A small firm builds robot tools to order, each for one customer's palletizing cell. It needs a fork gripper with a top clamp that takes filled sacks of feed, flour or salt from a roller conveyor and sets them on a pallet. Sacks are limp, and their size changes with the product. The operator must therefore be able to reset the tool for another sack width with hand keys. A sack must never fall when air or power fails. Surfaces that touch the sacks must not rust or shed paint. The cells are dusty, indoors, at 5 to 40 °C.

The conveyor's rollers lie across the sack's length. They are 48 mm in diameter at 76.2 mm pitch, with 850 mm clear between the side frames and nothing between them for 60 mm below their tops.

| Need | Target or limit |
|---|---|
| Sack mass | up to 50 kg |
| Sack size | 330 to 530 wide, 600 to 700 long, 100 to 160 mm high |
| Robot acceleration | 1 g upward, 4 m/s² along the sack |
| Robot flange | ISO 9409-1-125-6-M10 |
| Tool mass | 40 kg at most |
| Closed size in plan | 750 x 650 mm at most |
| Flange to lowest moving point | 650 mm at most |
| Supply | air at 6 bar, 24 V DC |
| Time to grip and clamp | 1.5 s at most |
| Loss of air or power | a gripped sack stays carried |
| Change of sack width | 20 min, hand keys only |
| Volume | 40 a year |
| Cost to build | €5,000 at most |

**Design reasoning**

**What the sack asks of the tool**

1. *Lifting load.* A 50 kg sack lifted at 1 g weighs about 980 N. A clamp at full pressure adds 295 N (decision 7), so the forks carry 1,275 N, or 638 N a side. I assume the worst, with all of it on the tips.

2. *Sideways load.* 50 kg at 4 m/s² needs 200 N. With an assumed friction of 0.3, the sack's own weight gives 0.3 x 491 = 147 N. The clamp has to supply the rest, and about 90 N of pressing force is enough, since it acts on both faces.

**Getting under a sack on rollers**

3. *Two combs that swing in from the sides.* Forks that slide in straight would need guides beside the sack and below its top, in the dust. Combs on overhead shafts need only two bearings each.
   - Each comb has eight tines, 19 wide at 76.2 pitch. That leaves 4.6 mm to the rollers on each side.
   - The narrowest setting is 300 between the combs, so a 330 sack has room to spare in the range. The tines reach 146 inward from the comb's face, and opposite tips then stop 8 apart.
   - A swing of 53.5° puts the tips about 90 mm outside the comb's closed face, clear of the sack as the tool comes down. On the way they dip 30 mm below their closed level, which the conveyor allows.

4. *One-piece combs of 6 mm stainless 304.* Sixteen welded tines would each need setting and cleaning. Laser cutting and one bending stroke need neither, and the cost limit favours that.
   - Each tine carries 80 N. At the tip, 149 mm from the web, that gives 79.7 x 149 / 114 mm³ = 104 MPa.
   - The web beside each arm is tighter. If an arm's whole share passes through the 55 mm of metal there, it sees 319 x 149 / 332 mm³ = 143 MPa, against a yield of about 205.

**Swinging the combs at every width**

5. *One cylinder for each comb, and it moves with the comb.* A single cylinder with a link would need a new link length at each setting. A cylinder pinned to the fixed frame fails too, since each side travels 142 mm and the stroke is 90. So the bearings and the cylinder's anchor clamp in the frame rails' slots and slide together, and the crank's geometry never changes.
   - The tips ask 638 N x 0.123 m = 78 N m a comb.
   - A 50 bore at 6 bar pushes 1,178 N. With the comb closed the lever is 90 mm, which gives 106 N m. A 40 bore would give 68.
   - The 100 mm crank leans 21.5° outward, which keeps the lever between 89 and 100 mm through the swing. Opening has at least 88 N m.
   - The shaft is 20 mm. The crank overhangs its bearing by 70.5 mm, so a stall bends the shaft with 1,178 x 0.0705 = 83 N m. With torsion, the first keyseat sees about 185 MPa.
   - A keyless bush rated 200 N m holds the crank, against 118 at most, and lets it be set to any angle.

6. *A mechanical lock for lost air.* A check valve holds only while hoses and seals are tight. I take cylinders with an end lock at full extension. It holds 1,340 N, or 120 N m, against the 78 asked. The air that opens the comb also lifts the lock.

**Pressing without crushing**

7. *A bought guided cylinder, bore 25, stroke 100.* A plain cylinder with separate guides would take more parts and more height.
   - It presses with 295 N at 6 bar. A regulator can bring that down to 98 N for a limp sack, still above the 90 needed.
   - The plate travels from 180 down to 80 above the tines, which covers 100 to 160 mm sacks.
   - Its guide rods rise through the base plate and the riser's floor, so they take no extra height.
   - A pilot-operated check valve in its upper port keeps the plate pressing when the air is lost. The plate's own 2 kg would give only 0.3 x (491 + 2 x 20) = 159 N of friction against the 200 asked, and the sack would slide from about 3 m/s². With 98 N trapped it is 0.3 x (491 + 2 x 98) = 206 N.
   - The air that raises the plate also opens this valve, by a short hose from a tee at the lower port. A key put down the passage in the riser's floor reaches its hand vent.

**A frame that is also the width adjuster**

8. *Stock 40 x 80 aluminium profile.* A welded steel frame would need machined slots and paint. The profile brings its slots with it, and at 40 tools a year no tooling has to be paid off.
   - Two 648 mm rails, 230 apart at their centres, are joined by two cross members between them.
   - Eight M8 screws a side free a comb for resetting. Slot nuts and end caps limit the range to 300 and 584.
   - Below about 360 the arms' shoulders would swing into the cross members, so these have stepped pockets.

9. *Riser from 203 mm square tube, 12.7 wall.* Its open ends admit keys to the robot's screws above and the base plate's screws below. Its side walls carry the valves and the sensor junction box.

**Air, signals and stopping**

10. *Two valves.* The comb valve is a 5/3 with exhaust centre, so after a power cut a swinging comb loses its force. The clamp valve latches and stays as it was. Both combs use 2 x 177 cm³ at 7 bar absolute, about 2.5 litres of free air in 0.6 s, through 6 mm hoses.
    - The hoses run round the riser, through a clip and down a passage in its floor. Two tees between the rails split the combs' lines to the two sides, and loops behind the cylinders take up the width travel.
    - Six cylinder switches report the ends of the strokes. An optical sensor looks down past the clamp plate. It sees a sack at 62 to 122 mm and the roller tops at about 222, so its limit is set between them.

**Making**

- Rails, cross members, gussets: sawn profile, drilled or milled, anodised.
- Base plate, clamp plate: laser-cut 6061, then drilled; red anodised.
- Riser, arms, cranks: milled 6061, red anodised.
- Combs, sensor holder: laser-cut 304. Comb edges are brushed to R0.5, for sacks and hands.
- Pivot brackets: laser-cut, folded S235, zinc plated.
- Shafts and pins: hardened shafting, turned; keyseats milled.
- Junction board: FR4, etched and populated.
- Bought: cylinders, valves, regulator, pillow blocks, bushes, sensors, enclosure, fittings.

**Assembly and service**

1. Load the cross members with nuts and screws, add the rails, and tighten through the key holes.
2. Slide in the remaining slot nuts. Fit tees, sensor and hose clips.
3. Fit the check valve and its tee to the clamp cylinder. Screw the cylinder to the base plate, and the plate to the frame. Add the clamp plate.
4. Hang the shafts with loose arms, then fit cranks, gussets, brackets and cylinders.
5. Bolt on the combs with a 5 mm feeler between arm and rail. Tighten the arms, then the bushes, with the rods locked out.
6. Fit riser, valves, regulator and junction box, then lines and end caps.

Before service, shut off the air and press the check valve's hand vent, as the clamp otherwise stays under pressure. A swing cylinder comes out after two E-clips are pulled from above. A comb comes off with four bolts.

**Check against the brief**

| Target | Verdict |
|---|---|
| 50 kg at 1 g upward | met for a single lift: 143 MPa at most in the comb, against a yield of about 205; fatigue at the web's cut-outs is still to be worked out |
| Sack sizes | not met for soft, wide sacks, which may drop through; met in size: 300 to 584 between combs, plate 80 to 180 above tines, 552 of comb under 600 to 700 of length |
| 4 m/s² along the sack | to be tested: friction is assumed |
| Conveyor | met if the side frames rise no more than 30 mm above the rollers, which the buyer must still confirm: 4.6 mm beside each tine, 36 mm of depth used, 800 mm of width at roller level |
| Flange, supply | met: six holes for M10 and two 10 mm dowel holes on 125; forces reckoned at 6 bar, coils and sensors for 24 V DC |
| Mass | met: 36 kg |
| Plan, closed | met: 664 x 552 at the widest setting |
| Flange to lowest point | met: 591 mm, tips at their lowest |
| Grip time | to be tested: 0.6 s swing and 0.3 s clamp at the intended speeds |
| Lost air or power | to be tested: once the combs are fully closed the locks hold, 120 against 78 N m, and the clamp's trapped air gives 206 N of friction against 200 at 4 m/s²; friction is assumed, and settling takes the margin |
| Surfaces that touch the sacks | met for feed and flour: stainless steel and anodised aluminium, no paint; not shown for salt, whose damp dust can pit 304, so for salt the combs must change to 316 and the screws that touch the sacks to A4 |
| Dust, 5 to 40 °C | to be tested |
| Width change | to be tested |
| Cost | not costed; stock profile, laser-cut combs and bought cylinders serve it, but parts and hours must be priced against the €5,000 before release |

Weak spots that stay open:
- A single tine that takes a cylinder's whole force bends. 106 N m on one tip is about 860 N, far past yield. The comb must then be replaced. To spare it, the combs' closing line needs a regulator, which the model lacks. A tip bears about 157 N before it yields, so the regulator has to be set near 1 bar. The end locks then carry every lift, and a trial must show that the combs still close fully and in time.
- At the 560 setting 268 mm stays open between the tips. The softest sacks need a trial: one 100 high, folded double, is only 200 thick and could drop through. Wide sacks need a second pair of combs with longer tines, their length to be worked out against the lock, the web and the 60 mm under the rollers; swapping them takes part of the 20 min. The 60 mm keep the gap from shrinking far below 200, so the trial must cover these combs too.
- Release needs about 36 mm of free height under the sack, more with longer tines, and the open combs reach about 180 mm beyond their closed inner faces. Beside sacks already placed they must open above them, so the new sack falls by its neighbour's height and those 36 mm. The buyer must say whether sacks and pallet pattern allow it.
- With the air vented the locks carry the sack, and the check valve must keep the plate pressing until the move ends. Its hold is to be tested on 160 high, limp sacks: only 20 mm of stroke then holds air, so at 2 bar 5 mm of settling cuts the 98 N to about 70. The plate's weight brings that to about 90, just what 4 m/s² asks. If the sack settles further or a seal leaks, it slides and may fall. So a small air reservoir has to be added between this valve and the cylinder, and its volume worked out. A raised plate may sink, so prop it before reaching under it.
- At narrow settings an arm has 2 mm to spare on each side in its pocket, so the feeler step can't be skipped.

**Sacks that can still sag through**

The model that follows doesn't have the longer combs. They hold up the release of tools for soft, wide sacks; every tool's release waits for the test of the check valve's hold and for the other open points above.

design.py (build123d, millimetres) builds the pieces and their assembly, and ends with product, the parts list, where each made piece names the folder of its shop programs. Its other words: bodies: what moves as one, the first standing still; joins: how the copies of a body hold; joints: a tree, each at 0 in the pose drawn; after: joints that move first; holds_by: the pair that keeps a setting, or hand, or load; stops: copies that meet at the end of a range; loops: pins that close a linkage; springs: their two ends; cables: drawn only; order: each copy with the way it comes from, and how far; show: about six seconds of the product at work; stands: false if it is held, hung or bolted down; mounted: what a wall, door or bench holds; comes_out: pulls right out; part_of: the larger machine; in_place: wound, tied or threaded where it sits; carries: the load of its use; yearly: how many are made in a year; spec: the ratings, loads, sizes and flows of such a product; drives: what moves each axis; tools: tool points with their payload. Part 1 of 3:

FILE: design.py
"""Pneumatic fork gripper with a top clamp, for palletizing bags of up to 50 kg.

X runs along the rails and Y along the shafts. Heights are counted from the top of the rails.
Side A is the comb at +X with its cylinder on the rail at -Y; side B is side A turned half round.
"""

import math

from build123d import *


# Frame: aluminium profile 40 x 80, slot 8
PROFILE_W, PROFILE_H, PROFILE_R = 40, 80, 3
GRID = 20  # middle of the section to the cores and the side slots
SLOT_MOUTH, SLOT_LIP, SLOT_WIDE, SLOT_STEP, SLOT_DEEP = 8.2, 4.5, 20, 7.5, 12.2
CORE_D, CORE_TAP = 6.8, 38  # the connector screws' thread runs on past the pockets, into the full section
PROFILE_SKIN, CORNER_VOID = 2.5, 5  # hollows of the profile
RAIL_L, RAIL_Y = 648, 115
RAIL_IN, RAIL_OUT = RAIL_Y - PROFILE_W / 2, RAIL_Y + PROFILE_W / 2
CROSS_L, CROSS_X = 2 * RAIL_IN, 118
CROSS_IN = CROSS_X - PROFILE_W / 2
ACCESS_D = 7  # key holes to the connector screws
# With less than 360 between the combs, each arm's shoulder and screw swing up into the cross member's outer lower edge.
# A stepped pocket there, with 2 to spare on each side of them, keeps the 300 setting, and leaves the sawn ends and the inner wall whole
POCKET_STEPS, POCKET_R = [(17, 28, 6), (24, 22, 14.7), (24, 10, 17)], 3.5  # wide, in from the outer face, deep
CAP_T, CAP_PEG = 4, 8
CAP_DIAMOND = (5, 2.4)  # half diagonals of the relieved peg, which lets the cores' distance stray by 0.3
NUT_L, NUT_END, NUT_W, NUT_B, NUT_EDGE, NUT_NECK, NUT_RIB, NUT_BALL = 22, 8, 13.5, 6.4, 4, 7.8, 1.2, 3.5

# Base plate and riser
PLATE_X, PLATE_Y, PLATE_T = 276, 270, 12
NOTCH_W, NOTCH_R = 126, 10
PLATE_CROSS_Y = 75
PLATE_RAIL_X = (-CROSS_X, -CROSS_X / 3, CROSS_X / 3, CROSS_X)
PLATE_HOLES = [(x, y) for y in (-RAIL_Y, RAIL_Y) for x in PLATE_RAIL_X] + [(x, y) for x in (CROSS_X, -CROSS_X) for y in (-PLATE_CROSS_Y, PLATE_CROSS_Y)]
RISER, RISER_L, RISER_WALL = 203.2, 190.5, 12.7  # extruded square tube 8 x 8 x 1/2 inch
RISER_SKIM = 0.5  # faced off top and bottom, so that both seats are flat and parallel
RISER_H, RISER_DECK = RISER - 2 * RISER_SKIM, RISER_WALL - RISER_SKIM
FLANGE_PCD, FLANGE_HOLE, FLANGE_DOWEL, FLANGE_BORE = 125, 10.5, 10, 50  # robot flange ISO 9409-1-125-6-M10
FLANGE_HOLES = [(FLANGE_PCD / 2 * math.cos(math.radians(a)), FLANGE_PCD / 2 * math.sin(math.radians(a))) for a in range(0, 360, 60)]
FLANGE_DOWELS = [(0, FLANGE_PCD / 2), (0, -FLANGE_PCD / 2)]
RISER_PITCH = 75
RISER_HOLES = [(x, y) for y in (-RISER_PITCH, RISER_PITCH) for x in (-RISER_PITCH, 0, RISER_PITCH)]
RISER_DOWELS = [(-RISER_PITCH / 2, RISER_PITCH), (RISER_PITCH / 2, -RISER_PITCH)]
RISER_DOWEL, RISER_DOWEL_DEEP = 8, 8.5
DOWEL_PLAY = 0.02  # all dowels are pressed into the base plate, and slip into the riser and the clamp cylinder
RISER_DOWEL_SLOT = 10  # the first dowel places the riser; the second only clocks it, in a slot that points at the first
FLOOR_SLOT_W, FLOOR_SLOT_L = 50, 108  # clears the clamp's guide rods and screws
HOSE_WAY, HOSE_WAY_AT, HOSE_WAY_R, HOSE_WAY_EDGE = (32, 62), (47, 29), 6, 1

# Shafts and pillow blocks
SHAFT_X, SHAFT_D, SHAFT_BORE, SHAFT_PLAY = 257, 20, 14, 0.02
SHAFT_FROM, SHAFT_TO = -210, 130
SHAFT_BORE_DEEP = (10, 20)  # the end bores stop short of the keyless bush and the keyseats
FLAT_DEEP, FLAT_L = 1, 5  # one grub screw of each bearing stands in a flat
KEY, KEY_L, KEY_CHAMFER, KEY_IN_SHAFT, KEY_IN_HUB = 6, 25, 0.3, 3.5, 2.8  # DIN 6885 A
BLOCK_H, BLOCK_R, BLOCK_W, BLOCK_L, BLOCK_FOOT, BLOCK_BOLTS = 25, 22.5, 20, 100, 10, 82
INSERT_D, INSERT_W, RING_D, RING_OUT, RING_IN, BALL_D, BALLS = 39, 12, 27, 9, 19, 5, 12
GRUB_AT, GRUB_ANGLE = 14.5, 60
FLAT_Y = RAIL_Y - GRUB_AT
GRUB_WAYS = [(math.sin(math.radians(a)), -math.cos(math.radians(a)), 0) for a in (-GRUB_ANGLE, GRUB_ANGLE)]
SHAFT_Z = -PROFILE_H - BLOCK_H

# Arms and combs: x outward and z up from the shaft
ARM_Y, ARM_T, HUB_R, ARM_IN, ARM_OUT, ARM_END, ARM_CHAMFER = 80, 20, 22, 25, 50.5, -124.5, 7
ARM_THROAT_R, ARM_SLIT, ARM_SCREW_X, ARM_TAP_TO, ARM_DRILL_TO = 16, 2, 19.5, -17, -19.5
ARM_SPOT_D, ARM_SPOT_DEEP = 15, 1.5  # the screw's head stands in a spot face, so that it swings clear of the cross member's pocket
COMB_T, COMB_X, COMB_TOP, COMB_BOTTOM, COMB_BEND = 6, 29, -52, -242, 19
COMB_FLAT, COMB_SHOULDER, COMB_CORNER = 155, -81, 20
COMB_EDGE = 0.5  # the cut edges are brushed round, so that they cut neither bag nor hand
TINES, TINE_PITCH, TINE_W = 8, 76.2, 19  # a lifted bag and the clamp at full pressure put 80 N on a tine: 104 MPa if all is on its tip, half of yield
NARROWEST, TIP_GAP = 300, 8  # between the combs, and between their tips, at the narrowest setting
TINE_REACH = (NARROWEST - TIP_GAP) / 2 + COMB_T  # the longest that clear each other; 268 stay open under a 552 bag, which is 312 when folded double
COMB_L = (TINES - 1) * TINE_PITCH + TINE_W
TINE_YS = [(k - (TINES - 1) / 2) * TINE_PITCH for k in range(TINES)]
GAP_YS = [y + TINE_PITCH / 2 for y in TINE_YS[:-1]]
ARCH_Z, LIGHT_Z, LIGHT_D = -212.5, -117.5, 60
LIGHT_YS = [k * TINE_PITCH for k in (-3, -2, 0, 2, 3)]
WINDOW_W, WINDOW_H, WINDOW_R, WINDOW_TOP = 37, 15.5, 3, -120
BOLT_ZS = (-63, -103)
REBATE_TOP = COMB_TOP + 0.8

# Cranks and keyless bushes
CRANK, CRANK_LEAN, CRANK_T, CRANK_HUB, CRANK_EYE, CRANK_KNEE, CRANK_FILLET = 100, 21.5, 20, 38, 16, 46, 12
CRANK_PIN = (CRANK * math.sin(math.radians(CRANK_LEAN)), CRANK * math.cos(math.radians(CRANK_LEAN)))
LOCK_D, LOCK_FLANGE, LOCK_FLANGE_T, LOCK_GAP, LOCK_COLLAR, LOCK_PCD, LOCK_SCREWS = 40, 44, 5, 2, 2.5, 33, 6
LOCK_CONE, LOCK_SPREAD = (26, 23), 0.07
LOCK_FACE = LOCK_COLLAR + LOCK_GAP + LOCK_FLANGE_T
PIN_D, PIN_PLAY, PIN_TIP = 14, 0.04, 2.6
CIRCLIP_GROOVE = (13.4, 1.1)  # DIN 471 14 x 1 on the outer end: fitted on the bench, it is the pin's head
E_CLIP_GROOVE, E_CLIP_D, E_CLIP_T = (12, 1.35), 23, 1.3  # DIN 6799 12 on the end toward the rail: it goes on and off from above
BUSH_D, BUSH_L = 16, 15  # dry bush in the crank's eye

# Cylinder mounts
DRIVE_Y = -185.5
GUSSET_X, GUSSET, GUSSET_H, GUSSET_LEG, GUSSET_TIP, GUSSET_WEB = -103, 80, 76, 8, 6, 4
GUSSET_PITCH = 2 * GRID
GUSSET_HOLES = (22, 22 + GUSSET_PITCH)
GUSSET_WINDOW = (82, 16)  # way in for the screws
BRACKET_T, BRACKET_IN, BRACKET_BEND, BRACKET_H, BRACKET_PIVOT, BRACKET_L, BRACKET_TIP, BRACKET_CORNER = 6, 61, 7.5, 68, 50, 72, 30, 4
BRACKET_OUT = BRACKET_IN + 2 * BRACKET_T
BRACKET_HOLES = [(y, z) for y in (-16, 16) for z in (-GRID, GRID)]
GUSSET_MIDDLE = (GUSSET + GUSSET_TIP) / 2
GUSSET_TAPS = [(-DRIVE_Y - RAIL_OUT + y, z) for y, z in BRACKET_HOLES]
GUSSET_TAP_TO = GUSSET_LEG + 2.5
PIVOT = (GUSSET_X + BRACKET_PIVOT, -PROFILE_H / 2)

# Swing cylinders: x along the rod from the rear pin
BORE, ROD_D, BARREL_D, HEAD_D, HEAD_FLATS = 50, 20, 55, 58, 55
STROKE = 90
BARREL_FROM, HEAD_FROM, HEAD_TO, NOSE_D, NOSE_L = 25, 168, 194, 30, 2
LUG_W, LUG_R, LUG_GAP = 60, 16, 28
PORT_XS, PORT_SEATS, PORT_SPOT = (36, 176), (25.5, 27), 18  # Rc1/4, each in a spot face that is flat all round; the taper thread seals
PISTON_L, PISTON_THREAD, SPIGOT_L = 22, 12, 3
BUMPER_D, BUMPER_BORE, BUMPER_T, BUMPER_SEAT = 38, 28, 1.5, 2
PISTON_GROOVES = {"seal": (44, 2, 6.8), "magnet": (40, 8.5, 13.5), "band": (46, 15.5, 20.5)}  # floor diameter, from, to
ROD_SEAL_D, ROD_SEAL_W, ROD_BUSH_D, ROD_BUSH_L, SEAL_SQUEEZE = 26, 4.8, 24, 7, 0.15
PISTON_TO = HEAD_FROM - SPIGOT_L - BUMPER_T
PISTON_FROM = PISTON_TO - PISTON_L
CHAMBER_FROM = PISTON_FROM - BUMPER_T - STROKE
# End lock in the head: with the rod out, a sprung pin stands in the groove of a collar on the rod. Air at the front port lifts it from 2 bar on, and so does its knob.
LATCH_X, LATCH_ANGLE, LATCH_PIN, LATCH_BORE, LATCH_BOSS, LATCH_KNOB, LATCH_TAIL = 175, 55, 6, 10, 13.5, 8, 3  # behind and below the head
LATCH_TIP, LATCH_FLOOR, LATCH_PISTON, LATCH_TOP, LATCH_CAP_T, LATCH_LIFT = 10.3, 19, 24, 33, 2, 3  # from the rod's axis
LATCH_GROOVE, LATCH_SPRING, LATCH_WIRE = (7.4, 20.8, 22.8), 7, 0.6  # the spring is 14 long when free, and presses with 6 to 10 N
COLLAR_D, COLLAR_WAY, COLLAR_PLAY, COLLAR_LAND, COLLAR_CONE = 26, 28, 0.5, 1, 2.5
ROD_THREAD, ROD_THREAD_L, LOCKNUT_AF, LOCKNUT_T = 18, 30, 27, 10  # M18 x 1.5
CLEVIS_L, CLEVIS_W, CLEVIS_H, CLEVIS_SLOT, CLEVIS_THROAT, CLEVIS_NECK, CLEVIS_R = 42, 44, 30, 21, 20, 28, 17
PIVOT_GRIP, ROD_GRIP = BRACKET_OUT + 1, CLEVIS_W + 0.5  # between the clips' grooves
ROD_PIN = (SHAFT_X + CRANK_PIN[0], SHAFT_Z + CRANK_PIN[1])
PIN_TO_PIN = math.dist(PIVOT, ROD_PIN)
TILT = math.degrees(math.atan2(ROD_PIN[1] - PIVOT[1], ROD_PIN[0] - PIVOT[0]))
ROD_SHOULDER = PIN_TO_PIN - CLEVIS_L - LOCKNUT_T - 1
SWITCH_D, SWITCH_L, SWITCH_NECK, SWITCH_OUT = 4, 22, 2.8, 5
SWITCH_GROOVE = CHAMBER_FROM - 2
SWITCH_Y, SWITCH_XS = 30.5, (PISTON_FROM + PISTON_L / 2 - STROKE, PISTON_FROM + PISTON_L / 2)

# Clamp: guided cylinder, bore 25, z from its rear face
GUIDED_X, GUIDED_Y, GUIDED_H, GUIDED_BORE, GUIDED_ROD, GUIDE_D, GUIDE_Y = 42, 91, 137, 25, 10, 16, 32
CLAMP_STROKE, CLAMP_OUT = 100, 24
GUIDED_HOLES = [(x, y) for x in (-13, 13) for y in (-39, 39)]
GUIDED_DOWELS, GUIDED_DOWEL, GUIDED_DOWEL_DEEP = [(-17, 0), (17, 0)], 4, 4.5
GUIDED_DOWEL_SLOT = 4.5  # the rear face has one round pin hole and one oblong
GUIDED_PORTS = (-13, -125)
GUIDED_GROOVE = (GUIDED_X / 2 - 2.5, 16)
REAR_CLOSURE, FRONT_CLOSURE, GUIDE_BUSH_D, GUIDE_BUSH_L, GUIDE_BUSH_GAP = 9, 14, 20, 20, 20
CLAMP_PISTON_L = GUIDED_H - REAR_CLOSURE - FRONT_CLOSURE - CLAMP_STROKE
CLAMP_PISTON_TOP = -REAR_CLOSURE - CLAMP_OUT
CLAMP_GROOVES = {"seal": (20.5, 2, 5.6), "magnet": (17, 8, 12)}  # floor diameter, from, to
CLAMP_BUMPER_D, CLAMP_BUMPER_BORE, CLAMP_BUMPER_T, CLAMP_BUMPER_SEAT = 20, 13, 2, 1.5  # one in each closure
SWITCH_PAST = 2  # the upper switch is set this far past the end, so that it is off with the plate on the highest bag
GUIDED_SWITCH_ZS = [-REAR_CLOSURE - out - sum(CLAMP_GROOVES["magnet"][1:]) / 2 for out in (-SWITCH_PAST, CLAMP_STROKE)]  # over the magnet at both ends of the stroke
CLOSURE_D, CLOSURE_RING, CLOSURE_RING_T, CLOSURE_RING_AT = 26, 27.2, 1.2, 0.8  # each closure lies between a shoulder and a retaining ring
CLAMP_ROD_SEAL = (14.5, 3.5, 7.1)  # diameter, from, to
GUIDE_L, GUIDE_STUD, ROD_STUD, STUD_L = 175, 10, 8, 8  # the rods screw into the yoke, and the piston onto its rod
YOKE_X, YOKE_T, YOKE_GAP = 38, 9, 7
YOKE_TOP = -GUIDED_H - YOKE_GAP - CLAMP_OUT
PAD_X, PAD_Y, PAD_T, PAD_R, PAD_HOLE, PAD_HOLE_Y, PAD_NOTCH, PAD_NOTCH_R = 152, 350, 8, 6, 50, 100, 14, 8
PAD_Z = YOKE_TOP - YOKE_T - PAD_T

# Bag sensor, M18, looking down through the clamp plate's notch
SENSOR_X, SENSOR_D, SENSOR_L, SENSOR_FACE, SENSOR_NUT, SENSOR_NUT_T = -74, 18, 60, -119, 24, 4
HOLDER_T, HOLDER_W, HOLDER_END, HOLDER_SCREW_Y, HOLDER_WAY_X, HOLDER_WAY, HOLDER_SLIT = 3, 80, 16, 8.5, -93, 6, 3.5
TIE_X, TIE_YS, TIE_HOLE, TIE_W, TIE_T, TIE_HEAD = -142.5, (13, 35.5), 3.5, 2.5, 1, (4.7, 5, 3.6)
GROMMET_D, GROMMET_BORE, GROMMET_LIP = 8.5, 4, 1.2

# Valve manifold: x out of the riser's wall, z from its own middle
MANIFOLD_Z, MANIFOLD_W, MANIFOLD_H, MANIFOLD_FOOT, MANIFOLD_DECK, MANIFOLD_END = 122.5, 106, 129, 9, 44, 55
MANIFOLD_HOLES = [(y, z) for y in (-47, 47) for z in (-58, 58)]
VALVE_W, VALVE_YS, VALVE_FRONT, VALVE_FROM, VALVE_TO = 17.5, (-6.25, 11.25), 78, -54.5, 38
VALVES_FROM, VALVES_TO, END_W = VALVE_YS[0] - VALVE_W / 2, VALVE_YS[1] + VALVE_W / 2, 22
PILOT_W, PILOT_FROM, OVERRIDE_D, OVERRIDE_Y, OVERRIDE_Z = 12, 25, 3, 2.3, 31
VALVE_SCREWS = [(6.5, 14), (-6.5, -5), (6.5, -33)]
SILENCER_Y, SILENCER_Z, SILENCER, SILENCER_T, LOUVRES, LOUVRE_PITCH, LOUVRE_FROM = -31.5, 3, (24, 82), 3, 11, 4, -10.5
VALVE_PORT_XS, COLLAR_H = (16.5, 36.5), 3
GALLERY_X, GALLERY_D, SUPPLY_Z, EXHAUST_Z, WORKING_ZS = 26.5, 7, -1, 23, (11, -13)  # air ways in the manifold
DSUB_Y, DSUB_Z, DSUB_X, DSUB_BLOCK, DSUB_POSTS = -56, 12, 53, (20, 71), 47  # D-sub, 25 ways; a plug's hood, 16 wide, has 4.5 to spare beside the silencer
STEP_Y, STEP_FROM = SILENCER_Y - SILENCER[0] / 2 - 0.5, -50
SUPPLY_AT, SUPPLY_D, SUPPLY_DROP, SUPPLY_REACH, SUPPLY_TUBE = (39.5, -26), 17, 18, 19, 10

# Junction box on the other wall: x across, y up, z out of the wall
BOX_Z, BOX_W, BOX_H, BOX_BASE, BOX_LID, BOX_WALL, BOX_FLOOR, BOX_R = 119.5, 94, 130, 42, 15, 2.5, 3, 5
BOX_HOLES = [(x, y) for x in (-40, 40) for y in (-57.5, 57.5)]
LID_HOLES = [(x, y) for x in (-40, 40) for y in (-44, 44)]
LID_WELL, BOX_WELL, BOX_PILLAR = 5, 8, (12, 22)  # the box screws stand outside the sealed room
LID_WINDOW, LID_WINDOW_Y = (64, 32), 6  # over the lamps
SOCKET_PITCH, SOCKET_ROWS = 8, (33, 17)
SOCKETS = [(k * SOCKET_PITCH, SOCKET_ROWS[k % 2]) for k in range(-3, 4)]  # M8, 3 pins
SOCKET_TAIL, PLUG_L, TRUNK_Z, TRUNK_TAIL = 12, 32, 25, 15
BOARD_W, BOARD_H, BOARD_T, BOARD_Z, BOARD_R = 68, 76, 1.6, 9, 2
BOARD_HOLES = [(x, y) for x in (-29, 29) for y in (-33, 33)]
HEADER_ROWS, TRUNK_HEADER_Y = (-8, -22), 30
HEADERS = [(k * SOCKET_PITCH, HEADER_ROWS[k % 2]) for k in range(-3, 4)]

# Air lines
HOSE, LEAD, PIGTAIL, TRUNK_LEAD = 6, 3, 2.5, 4
R14, G18 = 13.16, 9.73  # port threads R1/4 and G1/8
FITTING_D, FITTING_REACH, FITTING_SOCKET, FITTING_WAY, ELBOW_HEX_H, ELBOW_AXIS = 13, 21, 15, 4.2, 6.5, 14.5
TEE_HOLE = 12  # tees
TEE_XS, TEE_Z = (CROSS_IN - FITTING_D / 2, CROSS_IN - 1.5 * FITTING_D), -PROFILE_H / 2 - GRID - TEE_HOLE
CLIP_D, CLIP_T, CLIP_W, CLIP_ARM = 12, 1.3, 10, 14  # hose clips
HOSE_LEVELS, HOSE_BACKS = (28.3, 35), (RISER_L / 2 + 21, RISER_L / 2 + 27.5)  # the four valve hoses, two by two behind the riser
REGULATOR_AT, REGULATOR_W, REGULATOR_H, REGULATOR_FOOT, REGULATOR_OUT = (-6, HOSE_BACKS[1]), 24, 40, (50, 16, 3), 28  # on the base plate behind the riser
REGULATOR_HOLES, REGULATOR_IN, REGULATOR_KNOB, GAUGE = [(-20, 0), (20, 0)], HOSE_LEVELS[0] - PLATE_T, (18, 10, 16), (23, 10)
LOOP_D, LOOP_W, LOOP_T, LOOP_LINER, LOOP_BEND, LOOP_HOLE, LOOP_ARM, LOOP_END = 18, 12, 0.8, 1.5, 1.5, 5.3, 17, 23  # rubber-lined P-clips
LOOP_WIDE, LOOP_RUN, LOOP_ARC, LOOP_LEGS = 14.4, 7.5, 297, 2 * LOOP_T + 0.2
BUNDLE_AT, BUNDLE_SPACER = (66, sum(HOSE_BACKS) / 2 - LOOP_ARM), (10, 8)  # the screw of the clip round the valve hoses
ANCHOR_AT, ANCHOR_TAP = ((RISER - RISER_WALL) / 2, 130), 13  # on the riser's far rim, the screw of the clip that takes the pull of the robot's three lines
PLATE_TAPS = {4: [(REGULATOR_AT[0] + x, REGULATOR_AT[1] + y) for x, y in REGULATOR_HOLES], 5: [BUNDLE_AT]}

# Travel. The width runs from the hose clips' slot nuts (300 between the combs) to the end caps (584).
WIDTH_IN = NARROWEST / 2 - (SHAFT_X + COMB_X - COMB_T)
WIDTH_OUT = RAIL_L / 2 - (SHAFT_X + BLOCK_BOLTS / 2 + NUT_L - NUT_END)
CLIP_SCREW_X = SHAFT_X - BLOCK_BOLTS / 2 + WIDTH_IN - 2 * (NUT_L - NUT_END)
CLIP_X, CLIP_Z = CLIP_SCREW_X - CLIP_ARM, -PROFILE_H - CLIP_T - CLIP_D / 2
SPAN = math.dist(PIVOT, (SHAFT_X, SHAFT_Z))
CRANK_ANGLES = [math.degrees(math.acos((SPAN**2 + CRANK**2 - d**2) / (2 * SPAN * CRANK))) for d in (PIN_TO_PIN, PIN_TO_PIN - STROKE)]
SWING = CRANK_ANGLES[0] - CRANK_ANGLES[1]

# The bag, and how far it falls when the combs let it go
BAG_X, BAG_Y, BAG_R = 552, 706, 38
BAG_Z = SHAFT_Z + COMB_BOTTOM + COMB_T
BAG_H = PAD_Z - BAG_Z
RELEASE = 150
RAIL_TOP = -SHAFT_Z - COMB_BOTTOM

# Standard screws and nuts, by thread
CLEARANCE = {3: 3.4, 4: 4.5, 5: 5.5, 6: 6.6, 8: 9, 10: 11}
CAP_HEADS = {4: (7, 3), 5: (8.5, 4), 6: (10, 5), 8: (13, 6), 10: (16, 8)}  # ISO 4762: head, key
BUTTON_HEADS = {5: (9.5, 2.75, 3), 6: (10.5, 3.3, 4), 8: (14, 4.4, 5)}  # ISO 7380: head, height, key
PAN_HEADS = {3: (5.6, 2.4), 4: (8, 3.1)}  # ISO 7045: head, height
SUNK_HEAD, SUNK_H = 13.44, 3.72  # ISO 10642 M6

UP, DOWN = (Align.CENTER, Align.CENTER, Align.MIN), (Align.CENTER, Align.CENTER, Align.MAX)
FORWARD = (Align.MIN, Align.CENTER, Align.CENTER)
CUT = Mode.SUBTRACT
PX, NX, PY, NY, PZ, NZ = (1, 0, 0), (-1, 0, 0), (0, 1, 0), (0, -1, 0), (0, 0, 1), (0, 0, -1)


def facing(origin, z_dir, x_dir=None):
    """A place whose z points along z_dir."""
    return Plane(origin, x_dir=x_dir or (PY if z_dir[0] else PX), z_dir=z_dir).location


def turned(outline, axis=Axis.Z):
    """A solid of revolution from (radius, place along the axis) pairs."""
    with BuildPart() as solid:
        with BuildSketch(Plane.XZ):
            Polygon(*(outline if axis == Axis.Z else [(s, r) for r, s in outline]), align=None)
        revolve(axis=axis)
    return solid.part


def ring(outside, inside, start, end, axis=Axis.Z):
    return turned([(inside / 2, start), (outside / 2, start), (outside / 2, end), (inside / 2, end)], axis)


def seal_ring(outside, inside, start, end, axis=Axis.Z):
    with BuildPart() as seal:
        with Locations(facing(axis.direction * (start + end) / 2, tuple(axis.direction))):
            Torus((outside + inside) / 4, (outside - inside) / 4 / (1 - SEAL_SQUEEZE))
    return seal.part


def hexagon(flats, start, end):
    """A hexagon along z with its corners turned off."""
    corner = flats / math.sqrt(3)
    edge = (corner - flats / 2) * 0.6
    blank = turned([(0, start), (flats / 2 - 0.1, start), (corner + 0.1, start + edge), (corner + 0.1, end - edge), (flats / 2 - 0.1, end), (0, end)])
    with BuildPart() as solid:
        with BuildSketch(Plane.XY.offset(start)):
            RegularPolygon(flats / 2, 6, major_radius=False)
        extrude(amount=end - start)
        add(blank, mode=Mode.INTERSECT)
    return solid.part


# ---------------------------------------------------------------- frame


def profile_section():
    """The 40 x 80 section: six slots, two cores, a middle hollow and four corner hollows."""
    floor = SLOT_WIDE / 2 - (SLOT_DEEP - SLOT_STEP)
    half = [(SLOT_MOUTH / 2, 1), (SLOT_MOUTH / 2, -SLOT_LIP), (SLOT_WIDE / 2, -SLOT_LIP), (SLOT_WIDE / 2, -SLOT_STEP), (floor, -SLOT_DEEP)]
    slots = [((0, PROFILE_H / 2), 0), ((0, -PROFILE_H / 2), 180)] + [((side * PROFILE_W / 2, z), -90 * side) for side in (1, -1) for z in (GRID, -GRID)]
    wall, waist = PROFILE_W / 2 - PROFILE_SKIN, GRID - SLOT_WIDE / 2 - PROFILE_SKIN
    quarter = [(wall, waist), (SLOT_WIDE / 2, waist), (floor, SLOT_DEEP)]
    upper = quarter + [(-x, y) for x, y in reversed(quarter)]
    with BuildSketch() as section:
        Rectangle(PROFILE_W, PROFILE_H)
        outer = [Vector(v) for v in section.vertices()]
        with Locations(*(Location(place, turn) for place, turn in slots)):
            Polygon(*reversed(half), *((-x, y) for x, y in half), align=None, mode=CUT)
        Polygon(*upper, *((-x, -y) for x, y in upper), align=None, mode=CUT)
        with GridLocations(2 * wall - CORNER_VOID, PROFILE_H - 2 * PROFILE_SKIN - CORNER_VOID, 2, 2):
            Rectangle(CORNER_VOID, CORNER_VOID, mode=CUT)
        fillet([v for v in section.vertices() if Vector(v) not in outer], 0.6)
        fillet([v for v in section.vertices() if Vector(v) in outer], PROFILE_R)
        with Locations((0, GRID), (0, -GRID)):
            Circle(CORE_D / 2, mode=CUT)
    return section.sketch


def make_rail():
    section = Plane.YZ * profile_section()
    with BuildPart() as rail:
        extrude(section, RAIL_L / 2, both=True)
        with BuildSketch(Plane.XZ):  # a key reaches the connector screws through these
            with GridLocations(2 * CROSS_X, 2 * GRID, 2, 2):
                Circle(ACCESS_D / 2)
        extrude(amount=PROFILE_W, both=True, mode=CUT)
    return rail.part


def make_cross_member():
    """Along x; +y is its outer face."""
    section = Plane.YZ * profile_section()
    with BuildPart() as member:
        extrude(section, CROSS_L / 2, both=True)
        for end in (1, -1):
            with Locations(*(facing((end * CROSS_L / 2, 0, z), (end, 0, 0)) for z in (GRID, -GRID))):
                Cylinder(8 / 2, CORE_TAP, align=DOWN, mode=CUT)  # M8
        for wide, reach, deep in POCKET_STEPS:
            with BuildSketch(Plane.XY.offset(-PROFILE_H / 2)):
                with Locations((ARM_Y, PROFILE_W / 2), (-ARM_Y, PROFILE_W / 2)):
                    RectangleRounded(wide, 2 * reach, POCKET_R)
            extrude(amount=deep, mode=CUT)
    return member.part


def make_end_cap():
    with BuildPart() as cap:
        with BuildSketch():
            RectangleRounded(PROFILE_W, PROFILE_H, PROFILE_R)
        extrude(amount=CAP_T)
        fillet(cap.edges().group_by(Axis.Z)[-1], 1.5)
        with Locations((0, GRID, 0), (0, -GRID, 0)):
            Cylinder(CORE_D / 2 + 0.02, CAP_PEG, align=DOWN)
        chamfer(cap.edges().group_by(Axis.Z)[0], 0.8)
        across, along = CAP_DIAMOND
        with BuildSketch():  # one peg is a diamond, and grips only sideways
            with Locations((0, -GRID)):
                Circle(CORE_D)
                Polygon((across, 0), (0, along), (-across, 0), (0, -along), align=None, mode=CUT)
        extrude(amount=-CAP_PEG, mode=CUT)
    return cap.part


def plate_outline():
    with BuildSketch() as outline:
        Rectangle(PLATE_X, PLATE_Y)
        with Locations((PLATE_X / 2, 0), (-PLATE_X / 2, 0)):
            RectangleRounded(PLATE_X - RISER, NOTCH_W, NOTCH_R, mode=CUT)
        with Locations(HOSE_WAY_AT):
            RectangleRounded(*HOSE_WAY, HOSE_WAY_R, mode=CUT)
        with Locations((0, GUIDE_Y), (0, -GUIDE_Y)):
            Circle(GUIDE_D / 2 + 1, mode=CUT)
    return outline.sketch


def make_base_plate():
    outline = plate_outline()
    with BuildPart() as plate:
        extrude(outline, PLATE_T)
        for places, d in ((PLATE_HOLES, CLEARANCE[8]), (RISER_HOLES, 10), (GUIDED_HOLES, CLEARANCE[6]), (GUIDED_DOWELS, GUIDED_DOWEL), *((taps, d) for d, taps in PLATE_TAPS.items())):
            with Locations(*places):
                Hole(d / 2)
        with Locations(*((x, y, PLATE_T) for x, y in RISER_DOWELS)):  # blind, so that no dowel can drop on a bag
            Cylinder(RISER_DOWEL / 2, RISER_DOWEL_DEEP, align=DOWN, mode=CUT)
    return plate.part


def riser_section():
    with BuildSketch() as section:
        RectangleRounded(RISER, RISER, 0.5)
        RectangleRounded(RISER - 2 * RISER_WALL, RISER - 2 * RISER_WALL, 0.5, mode=CUT)
    return section.sketch


def riser_dowel_slot():
    (x0, y0), (x1, y1) = RISER_DOWELS
    with BuildSketch() as slot:
        with Locations((x1, y1)):
            SlotOverall(RISER_DOWEL_SLOT, RISER_DOWEL + DOWEL_PLAY, rotation=math.degrees(math.atan2(y1 - y0, x1 - x0)))
    return slot.sketch


def make_riser():
    """A length of square tube, open along y, standing on z = 0."""
    section, dowel_slot = Pos(0, 0, RISER_H / 2) * (Plane.XZ * riser_section()), riser_dowel_slot()
    with BuildPart() as riser:
        extrude(section, RISER_L / 2, both=True)
        Box(2 * RISER, 2 * RISER, RISER_H, align=UP, mode=Mode.INTERSECT)  # both seats are faced
        with BuildSketch(Plane.XY.offset(RISER_H)):  # robot flange
            Circle(FLANGE_BORE / 2)
            with Locations(*FLANGE_HOLES):
                Circle(FLANGE_HOLE / 2)
            with Locations(*FLANGE_DOWELS):
                Circle(FLANGE_DOWEL / 2)
        extrude(amount=-RISER_DECK, mode=CUT)
        with BuildSketch():  # floor
            SlotOverall(FLOOR_SLOT_L, FLOOR_SLOT_W, rotation=90)
            with Locations(HOSE_WAY_AT):
                RectangleRounded(*HOSE_WAY, HOSE_WAY_R)
            with Locations(*RISER_HOLES):
                Circle(CLEARANCE[10] / 2)
        extrude(amount=RISER_DECK, mode=CUT)
        floor = riser.faces().filter_by(Plane.XY).sort_by_distance((0, 0, RISER_DECK + 1))[0]
        chamfer(min(floor.inner_wires(), key=lambda w: (w.bounding_box().center() - Vector(HOSE_WAY_AT)).length).edges(), HOSE_WAY_EDGE)
        with Locations(facing((ANCHOR_AT[0], RISER_L / 2, ANCHOR_AT[1]), PY)):
            Cylinder(5 / 2, ANCHOR_TAP, align=DOWN, mode=CUT)  # M5
        with Locations(RISER_DOWELS[0]):
            Cylinder((RISER_DOWEL + DOWEL_PLAY) / 2, RISER_DOWEL_DEEP, align=UP, mode=CUT)
        extrude(dowel_slot, RISER_DOWEL_DEEP, mode=CUT)
        walls = [facing((RISER / 2, y, MANIFOLD_Z - PLATE_T + z), PX) for y, z in MANIFOLD_HOLES]
        walls += [facing((-RISER / 2, y, BOX_Z - PLATE_T + z), NX) for y, z in BOX_HOLES]
        with Locations(*walls):
            Cylinder(4 / 2, RISER_WALL, align=DOWN, mode=CUT)  # M4
    return riser.part


# ---------------------------------------------------------------- combs


def make_shaft():
    """Along y, bored at both ends, with the keyseats and flats in one line."""
    radius, bore = (SHAFT_D - SHAFT_PLAY) / 2, SHAFT_BORE / 2
    point, (near, far) = bore * math.tan(math.radians(20)), SHAFT_BORE_DEEP
    with BuildPart() as shaft:
        with BuildSketch():
            Polygon((0, SHAFT_FROM + near + point), (bore, SHAFT_FROM + near), (bore, SHAFT_FROM), (radius - 1, SHAFT_FROM), (radius, SHAFT_FROM + 1),
                    (radius, SHAFT_TO - 1), (radius - 1, SHAFT_TO), (bore, SHAFT_TO), (bore, SHAFT_TO - far), (0, SHAFT_TO - far - point), align=None)
        revolve(axis=Axis.Y)
        with BuildSketch(Plane.YZ.offset(-SHAFT_D / 2)):
            with Locations((ARM_Y, 0), (-ARM_Y, 0)):
                SlotOverall(KEY_L, KEY)
        extrude(amount=KEY_IN_SHAFT, mode=CUT)
        with Locations((-SHAFT_D / 2, FLAT_Y, 0), (-SHAFT_D / 2, -FLAT_Y, 0)):
            Box(2 * FLAT_DEEP, FLAT_L, SHAFT_D, mode=CUT)
    return shaft.part


def make_key():
    with BuildPart() as key:
        with BuildSketch():
            SlotOverall(KEY_L, KEY)
        extrude(amount=KEY)
        chamfer(key.faces().sort_by(Axis.Z)[0].edges() + key.faces().sort_by(Axis.Z)[-1].edges(), KEY_CHAMFER)
    return key.part


def arm_outline():
    with BuildSketch() as outline:
        with BuildLine():
            throat, back = ARM_IN - ARM_THROAT_R, ARM_OUT - HUB_R
            ThreePointArc((0, HUB_R), (-HUB_R, 0), (0, -HUB_R))
            Line((0, -HUB_R), (throat, -HUB_R))
            RadiusArc((throat, -HUB_R), (ARM_IN, -HUB_R - ARM_THROAT_R), ARM_THROAT_R)
            Polyline((ARM_IN, -HUB_R - ARM_THROAT_R), (ARM_IN, ARM_END), (ARM_OUT - ARM_CHAMFER, ARM_END), (ARM_OUT, ARM_END + ARM_CHAMFER), (ARM_OUT, 0))
            RadiusArc((ARM_OUT, 0), (back, HUB_R), -HUB_R)
            Line((back, HUB_R), (0, HUB_R))
        make_face()
    return outline.sketch


def make_arm():
    """The slit hub grips the shaft and its key; the comb lies in the rebate and hangs on the toe below it."""
    outline = Plane.XZ * arm_outline()
    with BuildPart() as arm:
        extrude(outline, ARM_T / 2, both=True)
        with Locations(facing((0, 0, 0), PY)):
            Hole(SHAFT_D / 2)
        chamfer(arm.edges().filter_by(GeomType.CIRCLE).filter_by(lambda e: abs(e.radius - SHAFT_D / 2) < 0.01), 0.5)
        Box(2 * ARM_OUT, 2 * ARM_T, ARM_SLIT, align=FORWARD, mode=CUT)
        with Locations((COMB_X, 0, WINDOW_TOP)):
            Box(2 * COMB_T, 2 * ARM_T, REBATE_TOP - WINDOW_TOP, align=(Align.MAX, Align.CENTER, Align.MIN), mode=CUT)
        with Locations((ARM_SCREW_X, 0, 0)):
            Cylinder(CLEARANCE[8] / 2, HUB_R, align=UP, mode=CUT)
            Cylinder(8 / 2, -ARM_TAP_TO, align=DOWN, mode=CUT)  # M8
            Cylinder(CORE_D / 2, -ARM_DRILL_TO, align=DOWN, mode=CUT)
        with Locations((ARM_SCREW_X, 0, HUB_R)):
            Cylinder(ARM_SPOT_D / 2, ARM_SPOT_DEEP, align=DOWN, mode=CUT)
        with Locations(*(facing((COMB_X, 0, z), PX) for z in BOLT_ZS)):
            Cylinder(CLEARANCE[8] / 2, ARM_OUT, align=UP, mode=CUT)
        Box(SHAFT_D / 2 + KEY_IN_HUB, 2 * ARM_T, KEY, align=(Align.MAX, Align.CENTER, Align.CENTER), mode=CUT)  # keyway
    return arm.part


def comb_web(low):
    """The upright part of the comb, down to the height low."""
    with BuildSketch() as web:
        half = [(COMB_L / 2, low), (COMB_L / 2, COMB_SHOULDER), (COMB_FLAT, COMB_TOP)]
        Polygon(*half, *((-y, z) for y, z in reversed(half)), align=None)
        fillet(web.vertices().filter_by(lambda v: v.Y > low + 1), COMB_CORNER)
        with Locations(*((y, ARCH_Z) for y in GAP_YS)):
            Circle((TINE_PITCH - TINE_W) / 2, mode=CUT)
            Rectangle(TINE_PITCH - TINE_W, ARCH_Z - low, align=(Align.CENTER, Align.MAX), mode=CUT)
        with Locations(*((y, LIGHT_Z) for y in LIGHT_YS)):
            Circle(LIGHT_D / 2, mode=CUT)
        with Locations(*((y, WINDOW_TOP - WINDOW_H / 2) for y in (-ARM_Y, ARM_Y))):
            RectangleRounded(WINDOW_W, WINDOW_H, WINDOW_R, mode=CUT)
        with Locations(*((y, z) for y in (-ARM_Y, ARM_Y) for z in BOLT_ZS)):
            Circle(CLEARANCE[8] / 2, mode=CUT)
    return web.sketch


def make_comb():
    outer = COMB_BEND + COMB_T
    bend_x, bend_z, tip = COMB_X - outer, COMB_BOTTOM + outer, COMB_X - TINE_REACH
    web = Plane.YZ.offset(COMB_X - COMB_T) * comb_web(bend_z)
    with BuildPart() as comb:
        extrude(web, COMB_T, dir=PX)
        with BuildSketch(*(Plane.XZ.offset(y) for y in TINE_YS)):  # the bends
            with Locations((bend_x, bend_z)):
                Circle(outer)
                Circle(COMB_BEND, mode=CUT)
                Rectangle(outer, outer, align=(Align.MIN, Align.MAX), mode=Mode.INTERSECT)
        extrude(amount=TINE_W / 2, both=True)
        with BuildSketch(Plane.XY.offset(COMB_BOTTOM)):  # the tines, with round tips
            with Locations(*((tip + TINE_W / 2, y) for y in TINE_YS)):
                Circle(TINE_W / 2)
                Rectangle(bend_x - tip - TINE_W / 2, TINE_W, align=(Align.MIN, Align.CENTER))
        extrude(amount=COMB_T)
        flats = comb.faces().filter_by(Plane.YZ).group_by(Axis.X)[-2:] + comb.faces().filter_by(Plane.XY).group_by(Axis.Z)[:2]
        bends = comb.faces().filter_by(GeomType.CYLINDER).filter_by(lambda f: f.axis_of_rotation.is_parallel(Axis.Y))
        rims = [edge for faces in (*flats, bends) for edge in faces.edges()]
        fillet([edge for edge in rims if rims.count(edge) == 1], COMB_EDGE)
    return comb.part


def crank_outline():
    x, z = CRANK_PIN
    knee = (x + CRANK_EYE, CRANK_KNEE)
    touch = math.atan2(knee[1], knee[0]) - math.acos(CRANK_HUB / math.hypot(*knee))
    with BuildSketch() as outline:
        Circle(CRANK_HUB)
        Polygon((0, 0), (CRANK_HUB * math.cos(touch), CRANK_HUB * math.sin(touch)), knee, (knee[0], z), (x - CRANK_EYE, z), (x - CRANK_EYE, 0), align=None)
        with Locations(CRANK_PIN):
            Circle(CRANK_EYE)
        fillet(outline.vertices().sort_by_distance((x - CRANK_EYE, CRANK_HUB, 0))[0], CRANK_FILLET)
        fillet(outline.vertices().sort_by_distance((*knee, 0))[0], CRANK_HUB)
    return outline.sketch


def make_crank():
    outline = Plane.XZ * crank_outline()
    with BuildPart() as crank:
        extrude(outline, CRANK_T / 2, both=True)
        for (x, z), d in (((0, 0), LOCK_D), (CRANK_PIN, BUSH_D)):
            with Locations(facing((x, 0, z), PY)):
                Hole(d / 2)
            chamfer(crank.edges().filter_by(GeomType.CIRCLE).filter_by(lambda e: abs(e.radius - d / 2) < 0.01), 0.5)
    return crank.part


def make_lock_sleeve():
    """Keyless bush, inner part: a slit cone with a flange. z = 0 is the crank's face."""
    back, bore = LOCK_FACE - LOCK_FLANGE_T, SHAFT_D / 2
    blank = turned([(bore, -CRANK_T), (LOCK_CONE[1] / 2, -CRANK_T), (LOCK_CONE[0] / 2, LOCK_COLLAR), (LOCK_CONE[0] / 2, back), (LOCK_FLANGE / 2, back),
                    (LOCK_FLANGE / 2, LOCK_FACE - 0.4), (LOCK_FLANGE / 2 - 0.4, LOCK_FACE), (bore, LOCK_FACE)])
    with BuildPart() as sleeve:
        add(blank)
        with PolarLocations(LOCK_PCD / 2, LOCK_SCREWS):
            Hole(CLEARANCE[4] / 2)
        Box(1.5, LOCK_FLANGE, 4 * CRANK_T, align=(Align.CENTER, Align.MIN, Align.CENTER), mode=CUT)
    return sleeve.part


def make_lock_ring():
    """Keyless bush, outer part: the screws draw it up the cone until it is a tight fit in the crank, as it stands here."""
    spread = (LOCK_D + LOCK_SPREAD) / 2
    blank = turned([(LOCK_CONE[1] / 2, -CRANK_T), (spread - 0.5, -CRANK_T), (spread, 0.5 - CRANK_T), (spread, 0), (LOCK_FLANGE / 2, 0), (LOCK_FLANGE / 2, LOCK_COLLAR), (LOCK_CONE[0] / 2, LOCK_COLLAR)])
    with BuildPart() as outer:
        add(blank)
        with PolarLocations(LOCK_PCD / 2, LOCK_SCREWS):
            Hole(4 / 2)
        Box(1.5, LOCK_FLANGE, 4 * CRANK_T, align=(Align.CENTER, Align.MIN, Align.CENTER), mode=CUT)
    return outer.part


def make_crank_bush():
    return turned([(PIN_D / 2, 0), (BUSH_D / 2 - 0.2, 0), (BUSH_D / 2, 0.6), (BUSH_D / 2, BUSH_L - 0.6), (BUSH_D / 2 - 0.2, BUSH_L), (PIN_D / 2, BUSH_L)])


def make_block_housing():
    """Pillow block as it hangs: the shaft along z, the foot at +y."""
    with BuildPart() as housing:
        with BuildSketch() as side:
            Circle(BLOCK_R)
            Rectangle(2 * BLOCK_R, BLOCK_H, align=(Align.CENTER, Align.MIN))
            with Locations((0, BLOCK_H - BLOCK_FOOT / 2)):
                Rectangle(BLOCK_L, BLOCK_FOOT)
            fillet(side.vertices().filter_by(lambda v: abs(abs(v.X) - BLOCK_R) < 0.01 and abs(v.Y - BLOCK_H + BLOCK_FOOT) < 0.01), 3)
        extrude(amount=BLOCK_W / 2, both=True)
        fillet(housing.edges().filter_by(Axis.Y).filter_by(lambda e: abs(e.center().X) > BLOCK_BOLTS / 2), 3)
        Hole(RING_D / 2 + 1.5)
        Cylinder(INSERT_D / 2, INSERT_W, mode=CUT)
        with Locations(*(facing((x, 0, 0), PY) for x in (-BLOCK_BOLTS / 2, BLOCK_BOLTS / 2))):
            Hole(CLEARANCE[8] / 2)
    return housing.part


def make_block_outer_ring():
    """With a seal on each side."""
    seat, race, lip, half = INSERT_D / 2, RING_D / 2 + 3, RING_D / 2 + 0.05, INSERT_W / 2
    blank = turned([(seat, -half), (seat, half), (lip, half), (lip, half - 1), (race, half - 1), (race, 1 - half), (lip, 1 - half), (lip, -half)])
    with BuildPart() as outer:
        add(blank)
        Torus(RING_D / 2 + 1.5, BALL_D / 2 + 0.03, mode=CUT)
    return outer.part


def make_block_balls():
    track = RING_D / 2 + 1.5
    cage = ring(2 * track + 1, 2 * track - 1, -0.5, 0.5)
    with BuildPart() as balls:
        add(cage)
        with PolarLocations(track, BALLS, start_angle=15):
            Sphere(BALL_D / 2)
    return balls.part


def make_block_inner_ring():
    """Its long end, toward +z, takes two grub screws."""
    blank = ring(RING_D, SHAFT_D, -RING_OUT, RING_IN)
    with BuildPart() as inner:
        add(blank)
        chamfer(inner.edges().filter_by(GeomType.CIRCLE), 0.4)
        Torus(RING_D / 2 + 1.5, BALL_D / 2 + 0.03, mode=CUT)
        with Locations(*(facing((0, 0, GRUB_AT), way, PZ) for way in GRUB_WAYS)):
            Cylinder(4 / 2, RING_D, align=UP, mode=CUT)
    return inner.part


# ---------------------------------------------------------------- swing drives


def gusset_section():
    inside = GUSSET + GUSSET_TIP - GUSSET_WEB * math.sqrt(2) - GUSSET_LEG
    with BuildSketch() as section:
        Polygon((0, 0), (GUSSET, 0), (GUSSET, GUSSET_TIP), (GUSSET_TIP, GUSSET), (0, GUSSET), align=None)
        Polygon((GUSSET_LEG, GUSSET_LEG), (inside, GUSSET_LEG), (GUSSET_LEG, inside), align=None, mode=CUT)
        fillet(section.vertices(), 1)
    return section.sketch


def make_gusset():
    """A slice of hollow corner profile: the leg along x lies on the rail, the leg along y takes the pivot bracket."""
    section = gusset_section()
    with BuildPart() as gusset:
        extrude(section, GUSSET_H / 2, both=True)
        with BuildSketch(Plane((GUSSET_MIDDLE, GUSSET_MIDDLE, 0), x_dir=(-1, 1, 0), z_dir=(1, 1, 0))):
            with Locations((0, GRID), (0, -GRID)):
                SlotOverall(*GUSSET_WINDOW)
        extrude(amount=-GUSSET_WEB - 0.5, mode=CUT)
        with Locations(*(facing((x, 0, z), PY) for x in GUSSET_HOLES for z in (-GRID, GRID))):
            Cylinder(CLEARANCE[8] / 2, GUSSET_LEG + 0.5, align=UP, mode=CUT)
        with Locations(*(facing((0, y, z), PX) for y, z in GUSSET_TAPS)):
            Cylinder(6 / 2, GUSSET_TAP_TO, align=UP, mode=CUT)  # M6
    return gusset.part


def make_pivot_bracket():
    """A U with tapered ears; its back is x = 0."""
    root = BRACKET_BEND + BRACKET_T
    with BuildPart() as bracket:
        with BuildSketch():
            RectangleRounded(4 * BRACKET_L, BRACKET_OUT, root, align=(Align.MIN, Align.CENTER))
            with Locations((BRACKET_T, 0)):
                RectangleRounded(4 * BRACKET_L, BRACKET_IN, BRACKET_BEND, align=(Align.MIN, Align.CENTER), mode=CUT)
        extrude(amount=BRACKET_H, both=True)
        with BuildSketch(Plane.XZ) as ear:
            half = [(0, BRACKET_H / 2), (root, BRACKET_H / 2), (BRACKET_L, BRACKET_TIP / 2)]
            Polygon(*((x, -z) for x, z in half), *reversed(half), align=None)
            fillet(ear.vertices().group_by(Axis.X)[-1], BRACKET_CORNER)
            with Locations((BRACKET_PIVOT, 0)):
                Circle(PIN_D / 2, mode=CUT)
        extrude(amount=BRACKET_OUT, both=True, mode=Mode.INTERSECT)
        with Locations(*(facing((0, y, z), PX) for y, z in BRACKET_HOLES)):
            Cylinder(CLEARANCE[6] / 2, BRACKET_T, align=UP, mode=CUT)
    return bracket.part

def pin(grip):
    """A pin along z with a groove at each end of its grip: the circlip's toward -z, the E-clip's toward +z."""
    radius, start = (PIN_D - PIN_PLAY) / 2, grip / 2

    def half(floor, wide):
        end = start + wide + PIN_TIP
        return [(radius, start), (floor / 2, start), (floor / 2, start + wide), (radius, start + wide), (radius, end - 0.7), (radius - 0.7, end), (0, end)]

    return turned(half(*E_CLIP_GROOVE) + [(r, -z) for r, z in reversed(half(*CIRCLIP_GROOVE))])


def make_pivot_pin():
    return pin(PIVOT_GRIP)


def make_rod_pin():
    return pin(ROD_GRIP)


def make_circlip():
    """DIN 471 14 x 1, sprung into its groove."""
    inner, back, lug, wide, gap, eye = CIRCLIP_GROOVE[0] / 2, 2.1, 3.5, 3.4, 3.3, 1.7
    across = (gap + wide) / 2
    with BuildPart() as clip:
        with BuildSketch():
            with Locations((0, 0.2 * back)):
                Circle(inner + 0.8 * back)
            with Locations((-across, -0.6 * inner), (across, -0.6 * inner)):
                Rectangle(wide, inner + lug, align=(Align.CENTER, Align.MAX))
            Circle(inner + lug, mode=Mode.INTERSECT)
            Circle(inner, mode=CUT)
            Rectangle(gap, inner + 2 * lug, align=(Align.CENTER, Align.MAX), mode=CUT)
            down = math.sqrt((inner + lug - eye) ** 2 - across**2)
            with Locations((-across, -down), (across, -down)):
                Circle(eye / 2, mode=CUT)
        extrude(amount=1)
    return clip.part


def make_e_clip():
    """DIN 6799 12, open toward +x."""
    groove = E_CLIP_GROOVE[0]
    with BuildPart() as clip:
        with BuildSketch():
            Circle(E_CLIP_D / 2)
            Circle(groove / 2, mode=CUT)
            Rectangle(E_CLIP_D, 0.84 * groove, align=(Align.MIN, Align.CENTER), mode=CUT)
        extrude(amount=E_CLIP_T)
    return clip.part


def make_barrel():
    """Tube, rear cover and rear fork in one, with a switch groove on the side toward the rail."""
    tube = turned([(0, BARREL_FROM - 5), (BARREL_D / 2 - 3, BARREL_FROM - 5), (BARREL_D / 2 - 3, BARREL_FROM), (BARREL_D / 2 - 1, BARREL_FROM), (BARREL_D / 2, BARREL_FROM + 1), (BARREL_D / 2, HEAD_FROM),
                   (BORE / 2, HEAD_FROM), (BORE / 2, CHAMBER_FROM), (2.5, CHAMBER_FROM), (2.5, PORT_XS[0] - 4), (0, PORT_XS[0] - 4)], Axis.X)
    with BuildPart() as barrel:
        add(tube)
        with BuildSketch(Plane.XZ):
            Circle(LUG_R)
            Rectangle(BARREL_FROM - 4, 2 * LUG_R, align=(Align.MIN, Align.CENTER))
            Circle(PIN_D / 2 + 0.02, mode=CUT)
        extrude(amount=LUG_W / 2, both=True)
        Box(2 * LUG_R + 1, LUG_GAP, 3 * LUG_R, mode=CUT)
        with Locations((BARREL_FROM + 9, BARREL_D / 2, 0), (BARREL_FROM + 9, -BARREL_D / 2, 0)):
            Box(20, 1.6, BARREL_D, mode=CUT)  # spanner flats
        with BuildSketch(Plane.YZ.offset(SWITCH_GROOVE)):
            with Locations((SWITCH_Y - 0.5, 0)):
                Rectangle(6, 8)
            with Locations((SWITCH_Y, 0)):
                Circle(SWITCH_D / 2 + 0.02, mode=CUT)
                Rectangle(SWITCH_OUT, SWITCH_NECK + 0.2, align=(Align.MIN, Align.CENTER), mode=CUT)
        extrude(amount=HEAD_FROM - CHAMBER_FROM)
        with Locations((PORT_XS[0], 0, PORT_SEATS[0])):
            Cylinder(PORT_SPOT / 2, 5, align=UP, mode=CUT)
            Cylinder(R14 / 2, 9, align=DOWN, mode=CUT)
            Cylinder(2, PORT_SEATS[0], align=DOWN, mode=CUT)
    return barrel.part


def make_cylinder_head():
    spigot, nose, bush = HEAD_FROM - SPIGOT_L, HEAD_TO + NOSE_L, HEAD_TO - ROD_SEAL_W - ROD_BUSH_L
    blank = turned([(COLLAR_WAY / 2, spigot), (BORE / 2, spigot), (BORE / 2, HEAD_FROM), (HEAD_D / 2 - 0.5, HEAD_FROM), (HEAD_D / 2, HEAD_FROM + 0.5), (HEAD_D / 2, HEAD_TO - 0.8), (HEAD_D / 2 - 0.8, HEAD_TO),
                    (NOSE_D / 2, HEAD_TO), (NOSE_D / 2, nose), (ROD_D / 2 + 0.3, nose), (ROD_D / 2 + 0.3, HEAD_TO), (ROD_SEAL_D / 2, HEAD_TO), (ROD_SEAL_D / 2, HEAD_TO - ROD_SEAL_W),
                    (ROD_BUSH_D / 2, HEAD_TO - ROD_SEAL_W), (ROD_BUSH_D / 2, bush), (COLLAR_WAY / 2, bush)], Axis.X)
    with BuildPart() as head:
        add(blank)
        with Locations((HEAD_TO, HEAD_D / 2, 0), (HEAD_TO, -HEAD_D / 2, 0)):
            Box(2 * (HEAD_TO - HEAD_FROM), HEAD_D - HEAD_FLATS, HEAD_D, mode=CUT)  # spanner flats
        with BuildSketch(Plane.YZ.offset(HEAD_TO)):
            with GridLocations(32, 32, 2, 2):
                Circle(3.4)
        extrude(amount=-8, mode=CUT)  # mounting holes, unused
        with Locations((PORT_XS[1], 0, PORT_SEATS[1])):
            Cylinder(PORT_SPOT / 2, 5, align=UP, mode=CUT)
            Cylinder(R14 / 2, 9, align=DOWN, mode=CUT)
            Cylinder(2, PORT_SEATS[1], align=DOWN, mode=CUT)
        with Locations(LATCH):  # the end lock's boss, bore and guide, and a groove that brings the air under its piston
            with Locations((0, 0, LATCH_FLOOR)):
                Cylinder(LATCH_BOSS / 2, LATCH_TOP - LATCH_FLOOR, align=UP)
                Cylinder(LATCH_BORE / 2, LATCH_TOP, align=UP, mode=CUT)
            Cylinder(LATCH_PIN / 2, LATCH_FLOOR, align=UP, mode=CUT)
            with Locations((0, LATCH_PIN / 2, 0)):
                Box(1.5, 3, LATCH_FLOOR, align=UP, mode=CUT)
    return head.part


def make_latch_pin():
    """Pin, piston, tail and knob, along z from the rod's axis."""
    stem, land, tail, knob = LATCH_PIN / 2 - 0.02, LATCH_BORE / 2 - 0.05, LATCH_TAIL / 2, LATCH_TOP + LATCH_CAP_T + 0.5
    floor, start, end = LATCH_GROOVE
    return turned([(0, LATCH_TIP), (stem - 0.4, LATCH_TIP), (stem, LATCH_TIP + 0.4), (stem, LATCH_FLOOR), (floor / 2, LATCH_FLOOR), (floor / 2, LATCH_FLOOR + 0.6), (land, LATCH_FLOOR + 0.6),
                   (land, start), (floor / 2, start), (floor / 2, end), (land, end), (land, LATCH_PISTON), (tail, LATCH_PISTON),
                   (tail, knob), (LATCH_KNOB / 2 - 1.5, knob), (LATCH_KNOB / 2, knob + 2), (LATCH_KNOB / 2, knob + 3), (0, knob + 3)])


def make_latch_seal():
    return seal_ring(LATCH_BORE, *LATCH_GROOVE)


def make_latch_spring():
    return ring(LATCH_SPRING, LATCH_SPRING - 2 * LATCH_WIRE, 0, LATCH_TOP - LATCH_PISTON)


def make_latch_cap():
    """Its skirt ends the pin's lift; the gap round the tail vents the spring's room."""
    skirt, room, hole, top = LATCH_PISTON + LATCH_LIFT, LATCH_SPRING / 2 + 0.4, LATCH_TAIL / 2 + 0.25, LATCH_TOP + LATCH_CAP_T
    return turned([(room, skirt), (LATCH_BORE / 2, skirt), (LATCH_BORE / 2, LATCH_TOP), (LATCH_BOSS / 2, LATCH_TOP), (LATCH_BOSS / 2, top), (hole, top), (hole, LATCH_TOP), (room, LATCH_TOP)])


def make_rod_bush():
    return ring(ROD_BUSH_D + 0.04, ROD_D + 0.06, HEAD_TO - ROD_SEAL_W - ROD_BUSH_L, HEAD_TO - ROD_SEAL_W, Axis.X)


def make_rod_seal():
    return seal_ring(ROD_SEAL_D, ROD_D, HEAD_TO - ROD_SEAL_W, HEAD_TO, Axis.X)


def make_piston():
    """Screwed on its rod, with a groove in each face for a bumper."""
    land = BORE / 2 - 0.3
    face = [(PISTON_THREAD / 2, 0), (BUMPER_BORE / 2, 0), (BUMPER_BORE / 2, BUMPER_SEAT), (BUMPER_D / 2, BUMPER_SEAT), (BUMPER_D / 2, 0), (land, 0)]
    outline = [(r, PISTON_FROM + s) for r, s in face]
    for floor, start, end in PISTON_GROOVES.values():
        outline += [(r, PISTON_FROM + s) for r, s in ((land, start), (floor / 2, start), (floor / 2, end), (land, end))]
    return turned(outline + [(r, PISTON_TO - s) for r, s in reversed(face)], Axis.X)


def piston_ring(kind, outside, shape=ring):
    floor, start, end = PISTON_GROOVES[kind]
    return shape(outside, floor, PISTON_FROM + start, PISTON_FROM + end, Axis.X)


def make_piston_seal():
    return piston_ring("seal", BORE, seal_ring)


def make_piston_magnet():
    return piston_ring("magnet", BORE - 1)


def make_wear_band():
    return piston_ring("band", BORE - 0.08)


def make_bumper():
    return ring(BUMPER_D + 0.04, BUMPER_BORE, 0, BUMPER_T + BUMPER_SEAT, Axis.X)


def make_piston_rod():
    end, start, flank = ROD_SHOULDER + ROD_THREAD_L, LATCH_X - LATCH_PIN / 2 - COLLAR_PLAY, LATCH_X + LATCH_PIN / 2 + COLLAR_PLAY
    collar = [(COLLAR_D / 2, PISTON_TO), (COLLAR_D / 2, start), (ROD_D / 2, start), (ROD_D / 2, flank), (COLLAR_D / 2, flank), (COLLAR_D / 2, flank + COLLAR_LAND), (ROD_D / 2, flank + COLLAR_LAND + COLLAR_CONE)]
    blank = turned([(0, PISTON_FROM), (PISTON_THREAD / 2, PISTON_FROM), (PISTON_THREAD / 2, PISTON_TO), *collar,
                    (ROD_D / 2, ROD_SHOULDER), (ROD_THREAD / 2, ROD_SHOULDER), (ROD_THREAD / 2, end - 1), (ROD_THREAD / 2 - 1, end), (0, end)], Axis.X)
    with BuildPart() as rod:
        add(blank)
        with Locations((ROD_SHOULDER - 4, ROD_D / 2, 0), (ROD_SHOULDER - 4, -ROD_D / 2, 0)):
            Box(8, 1.8, ROD_D, mode=CUT)  # spanner flats
    return rod.part
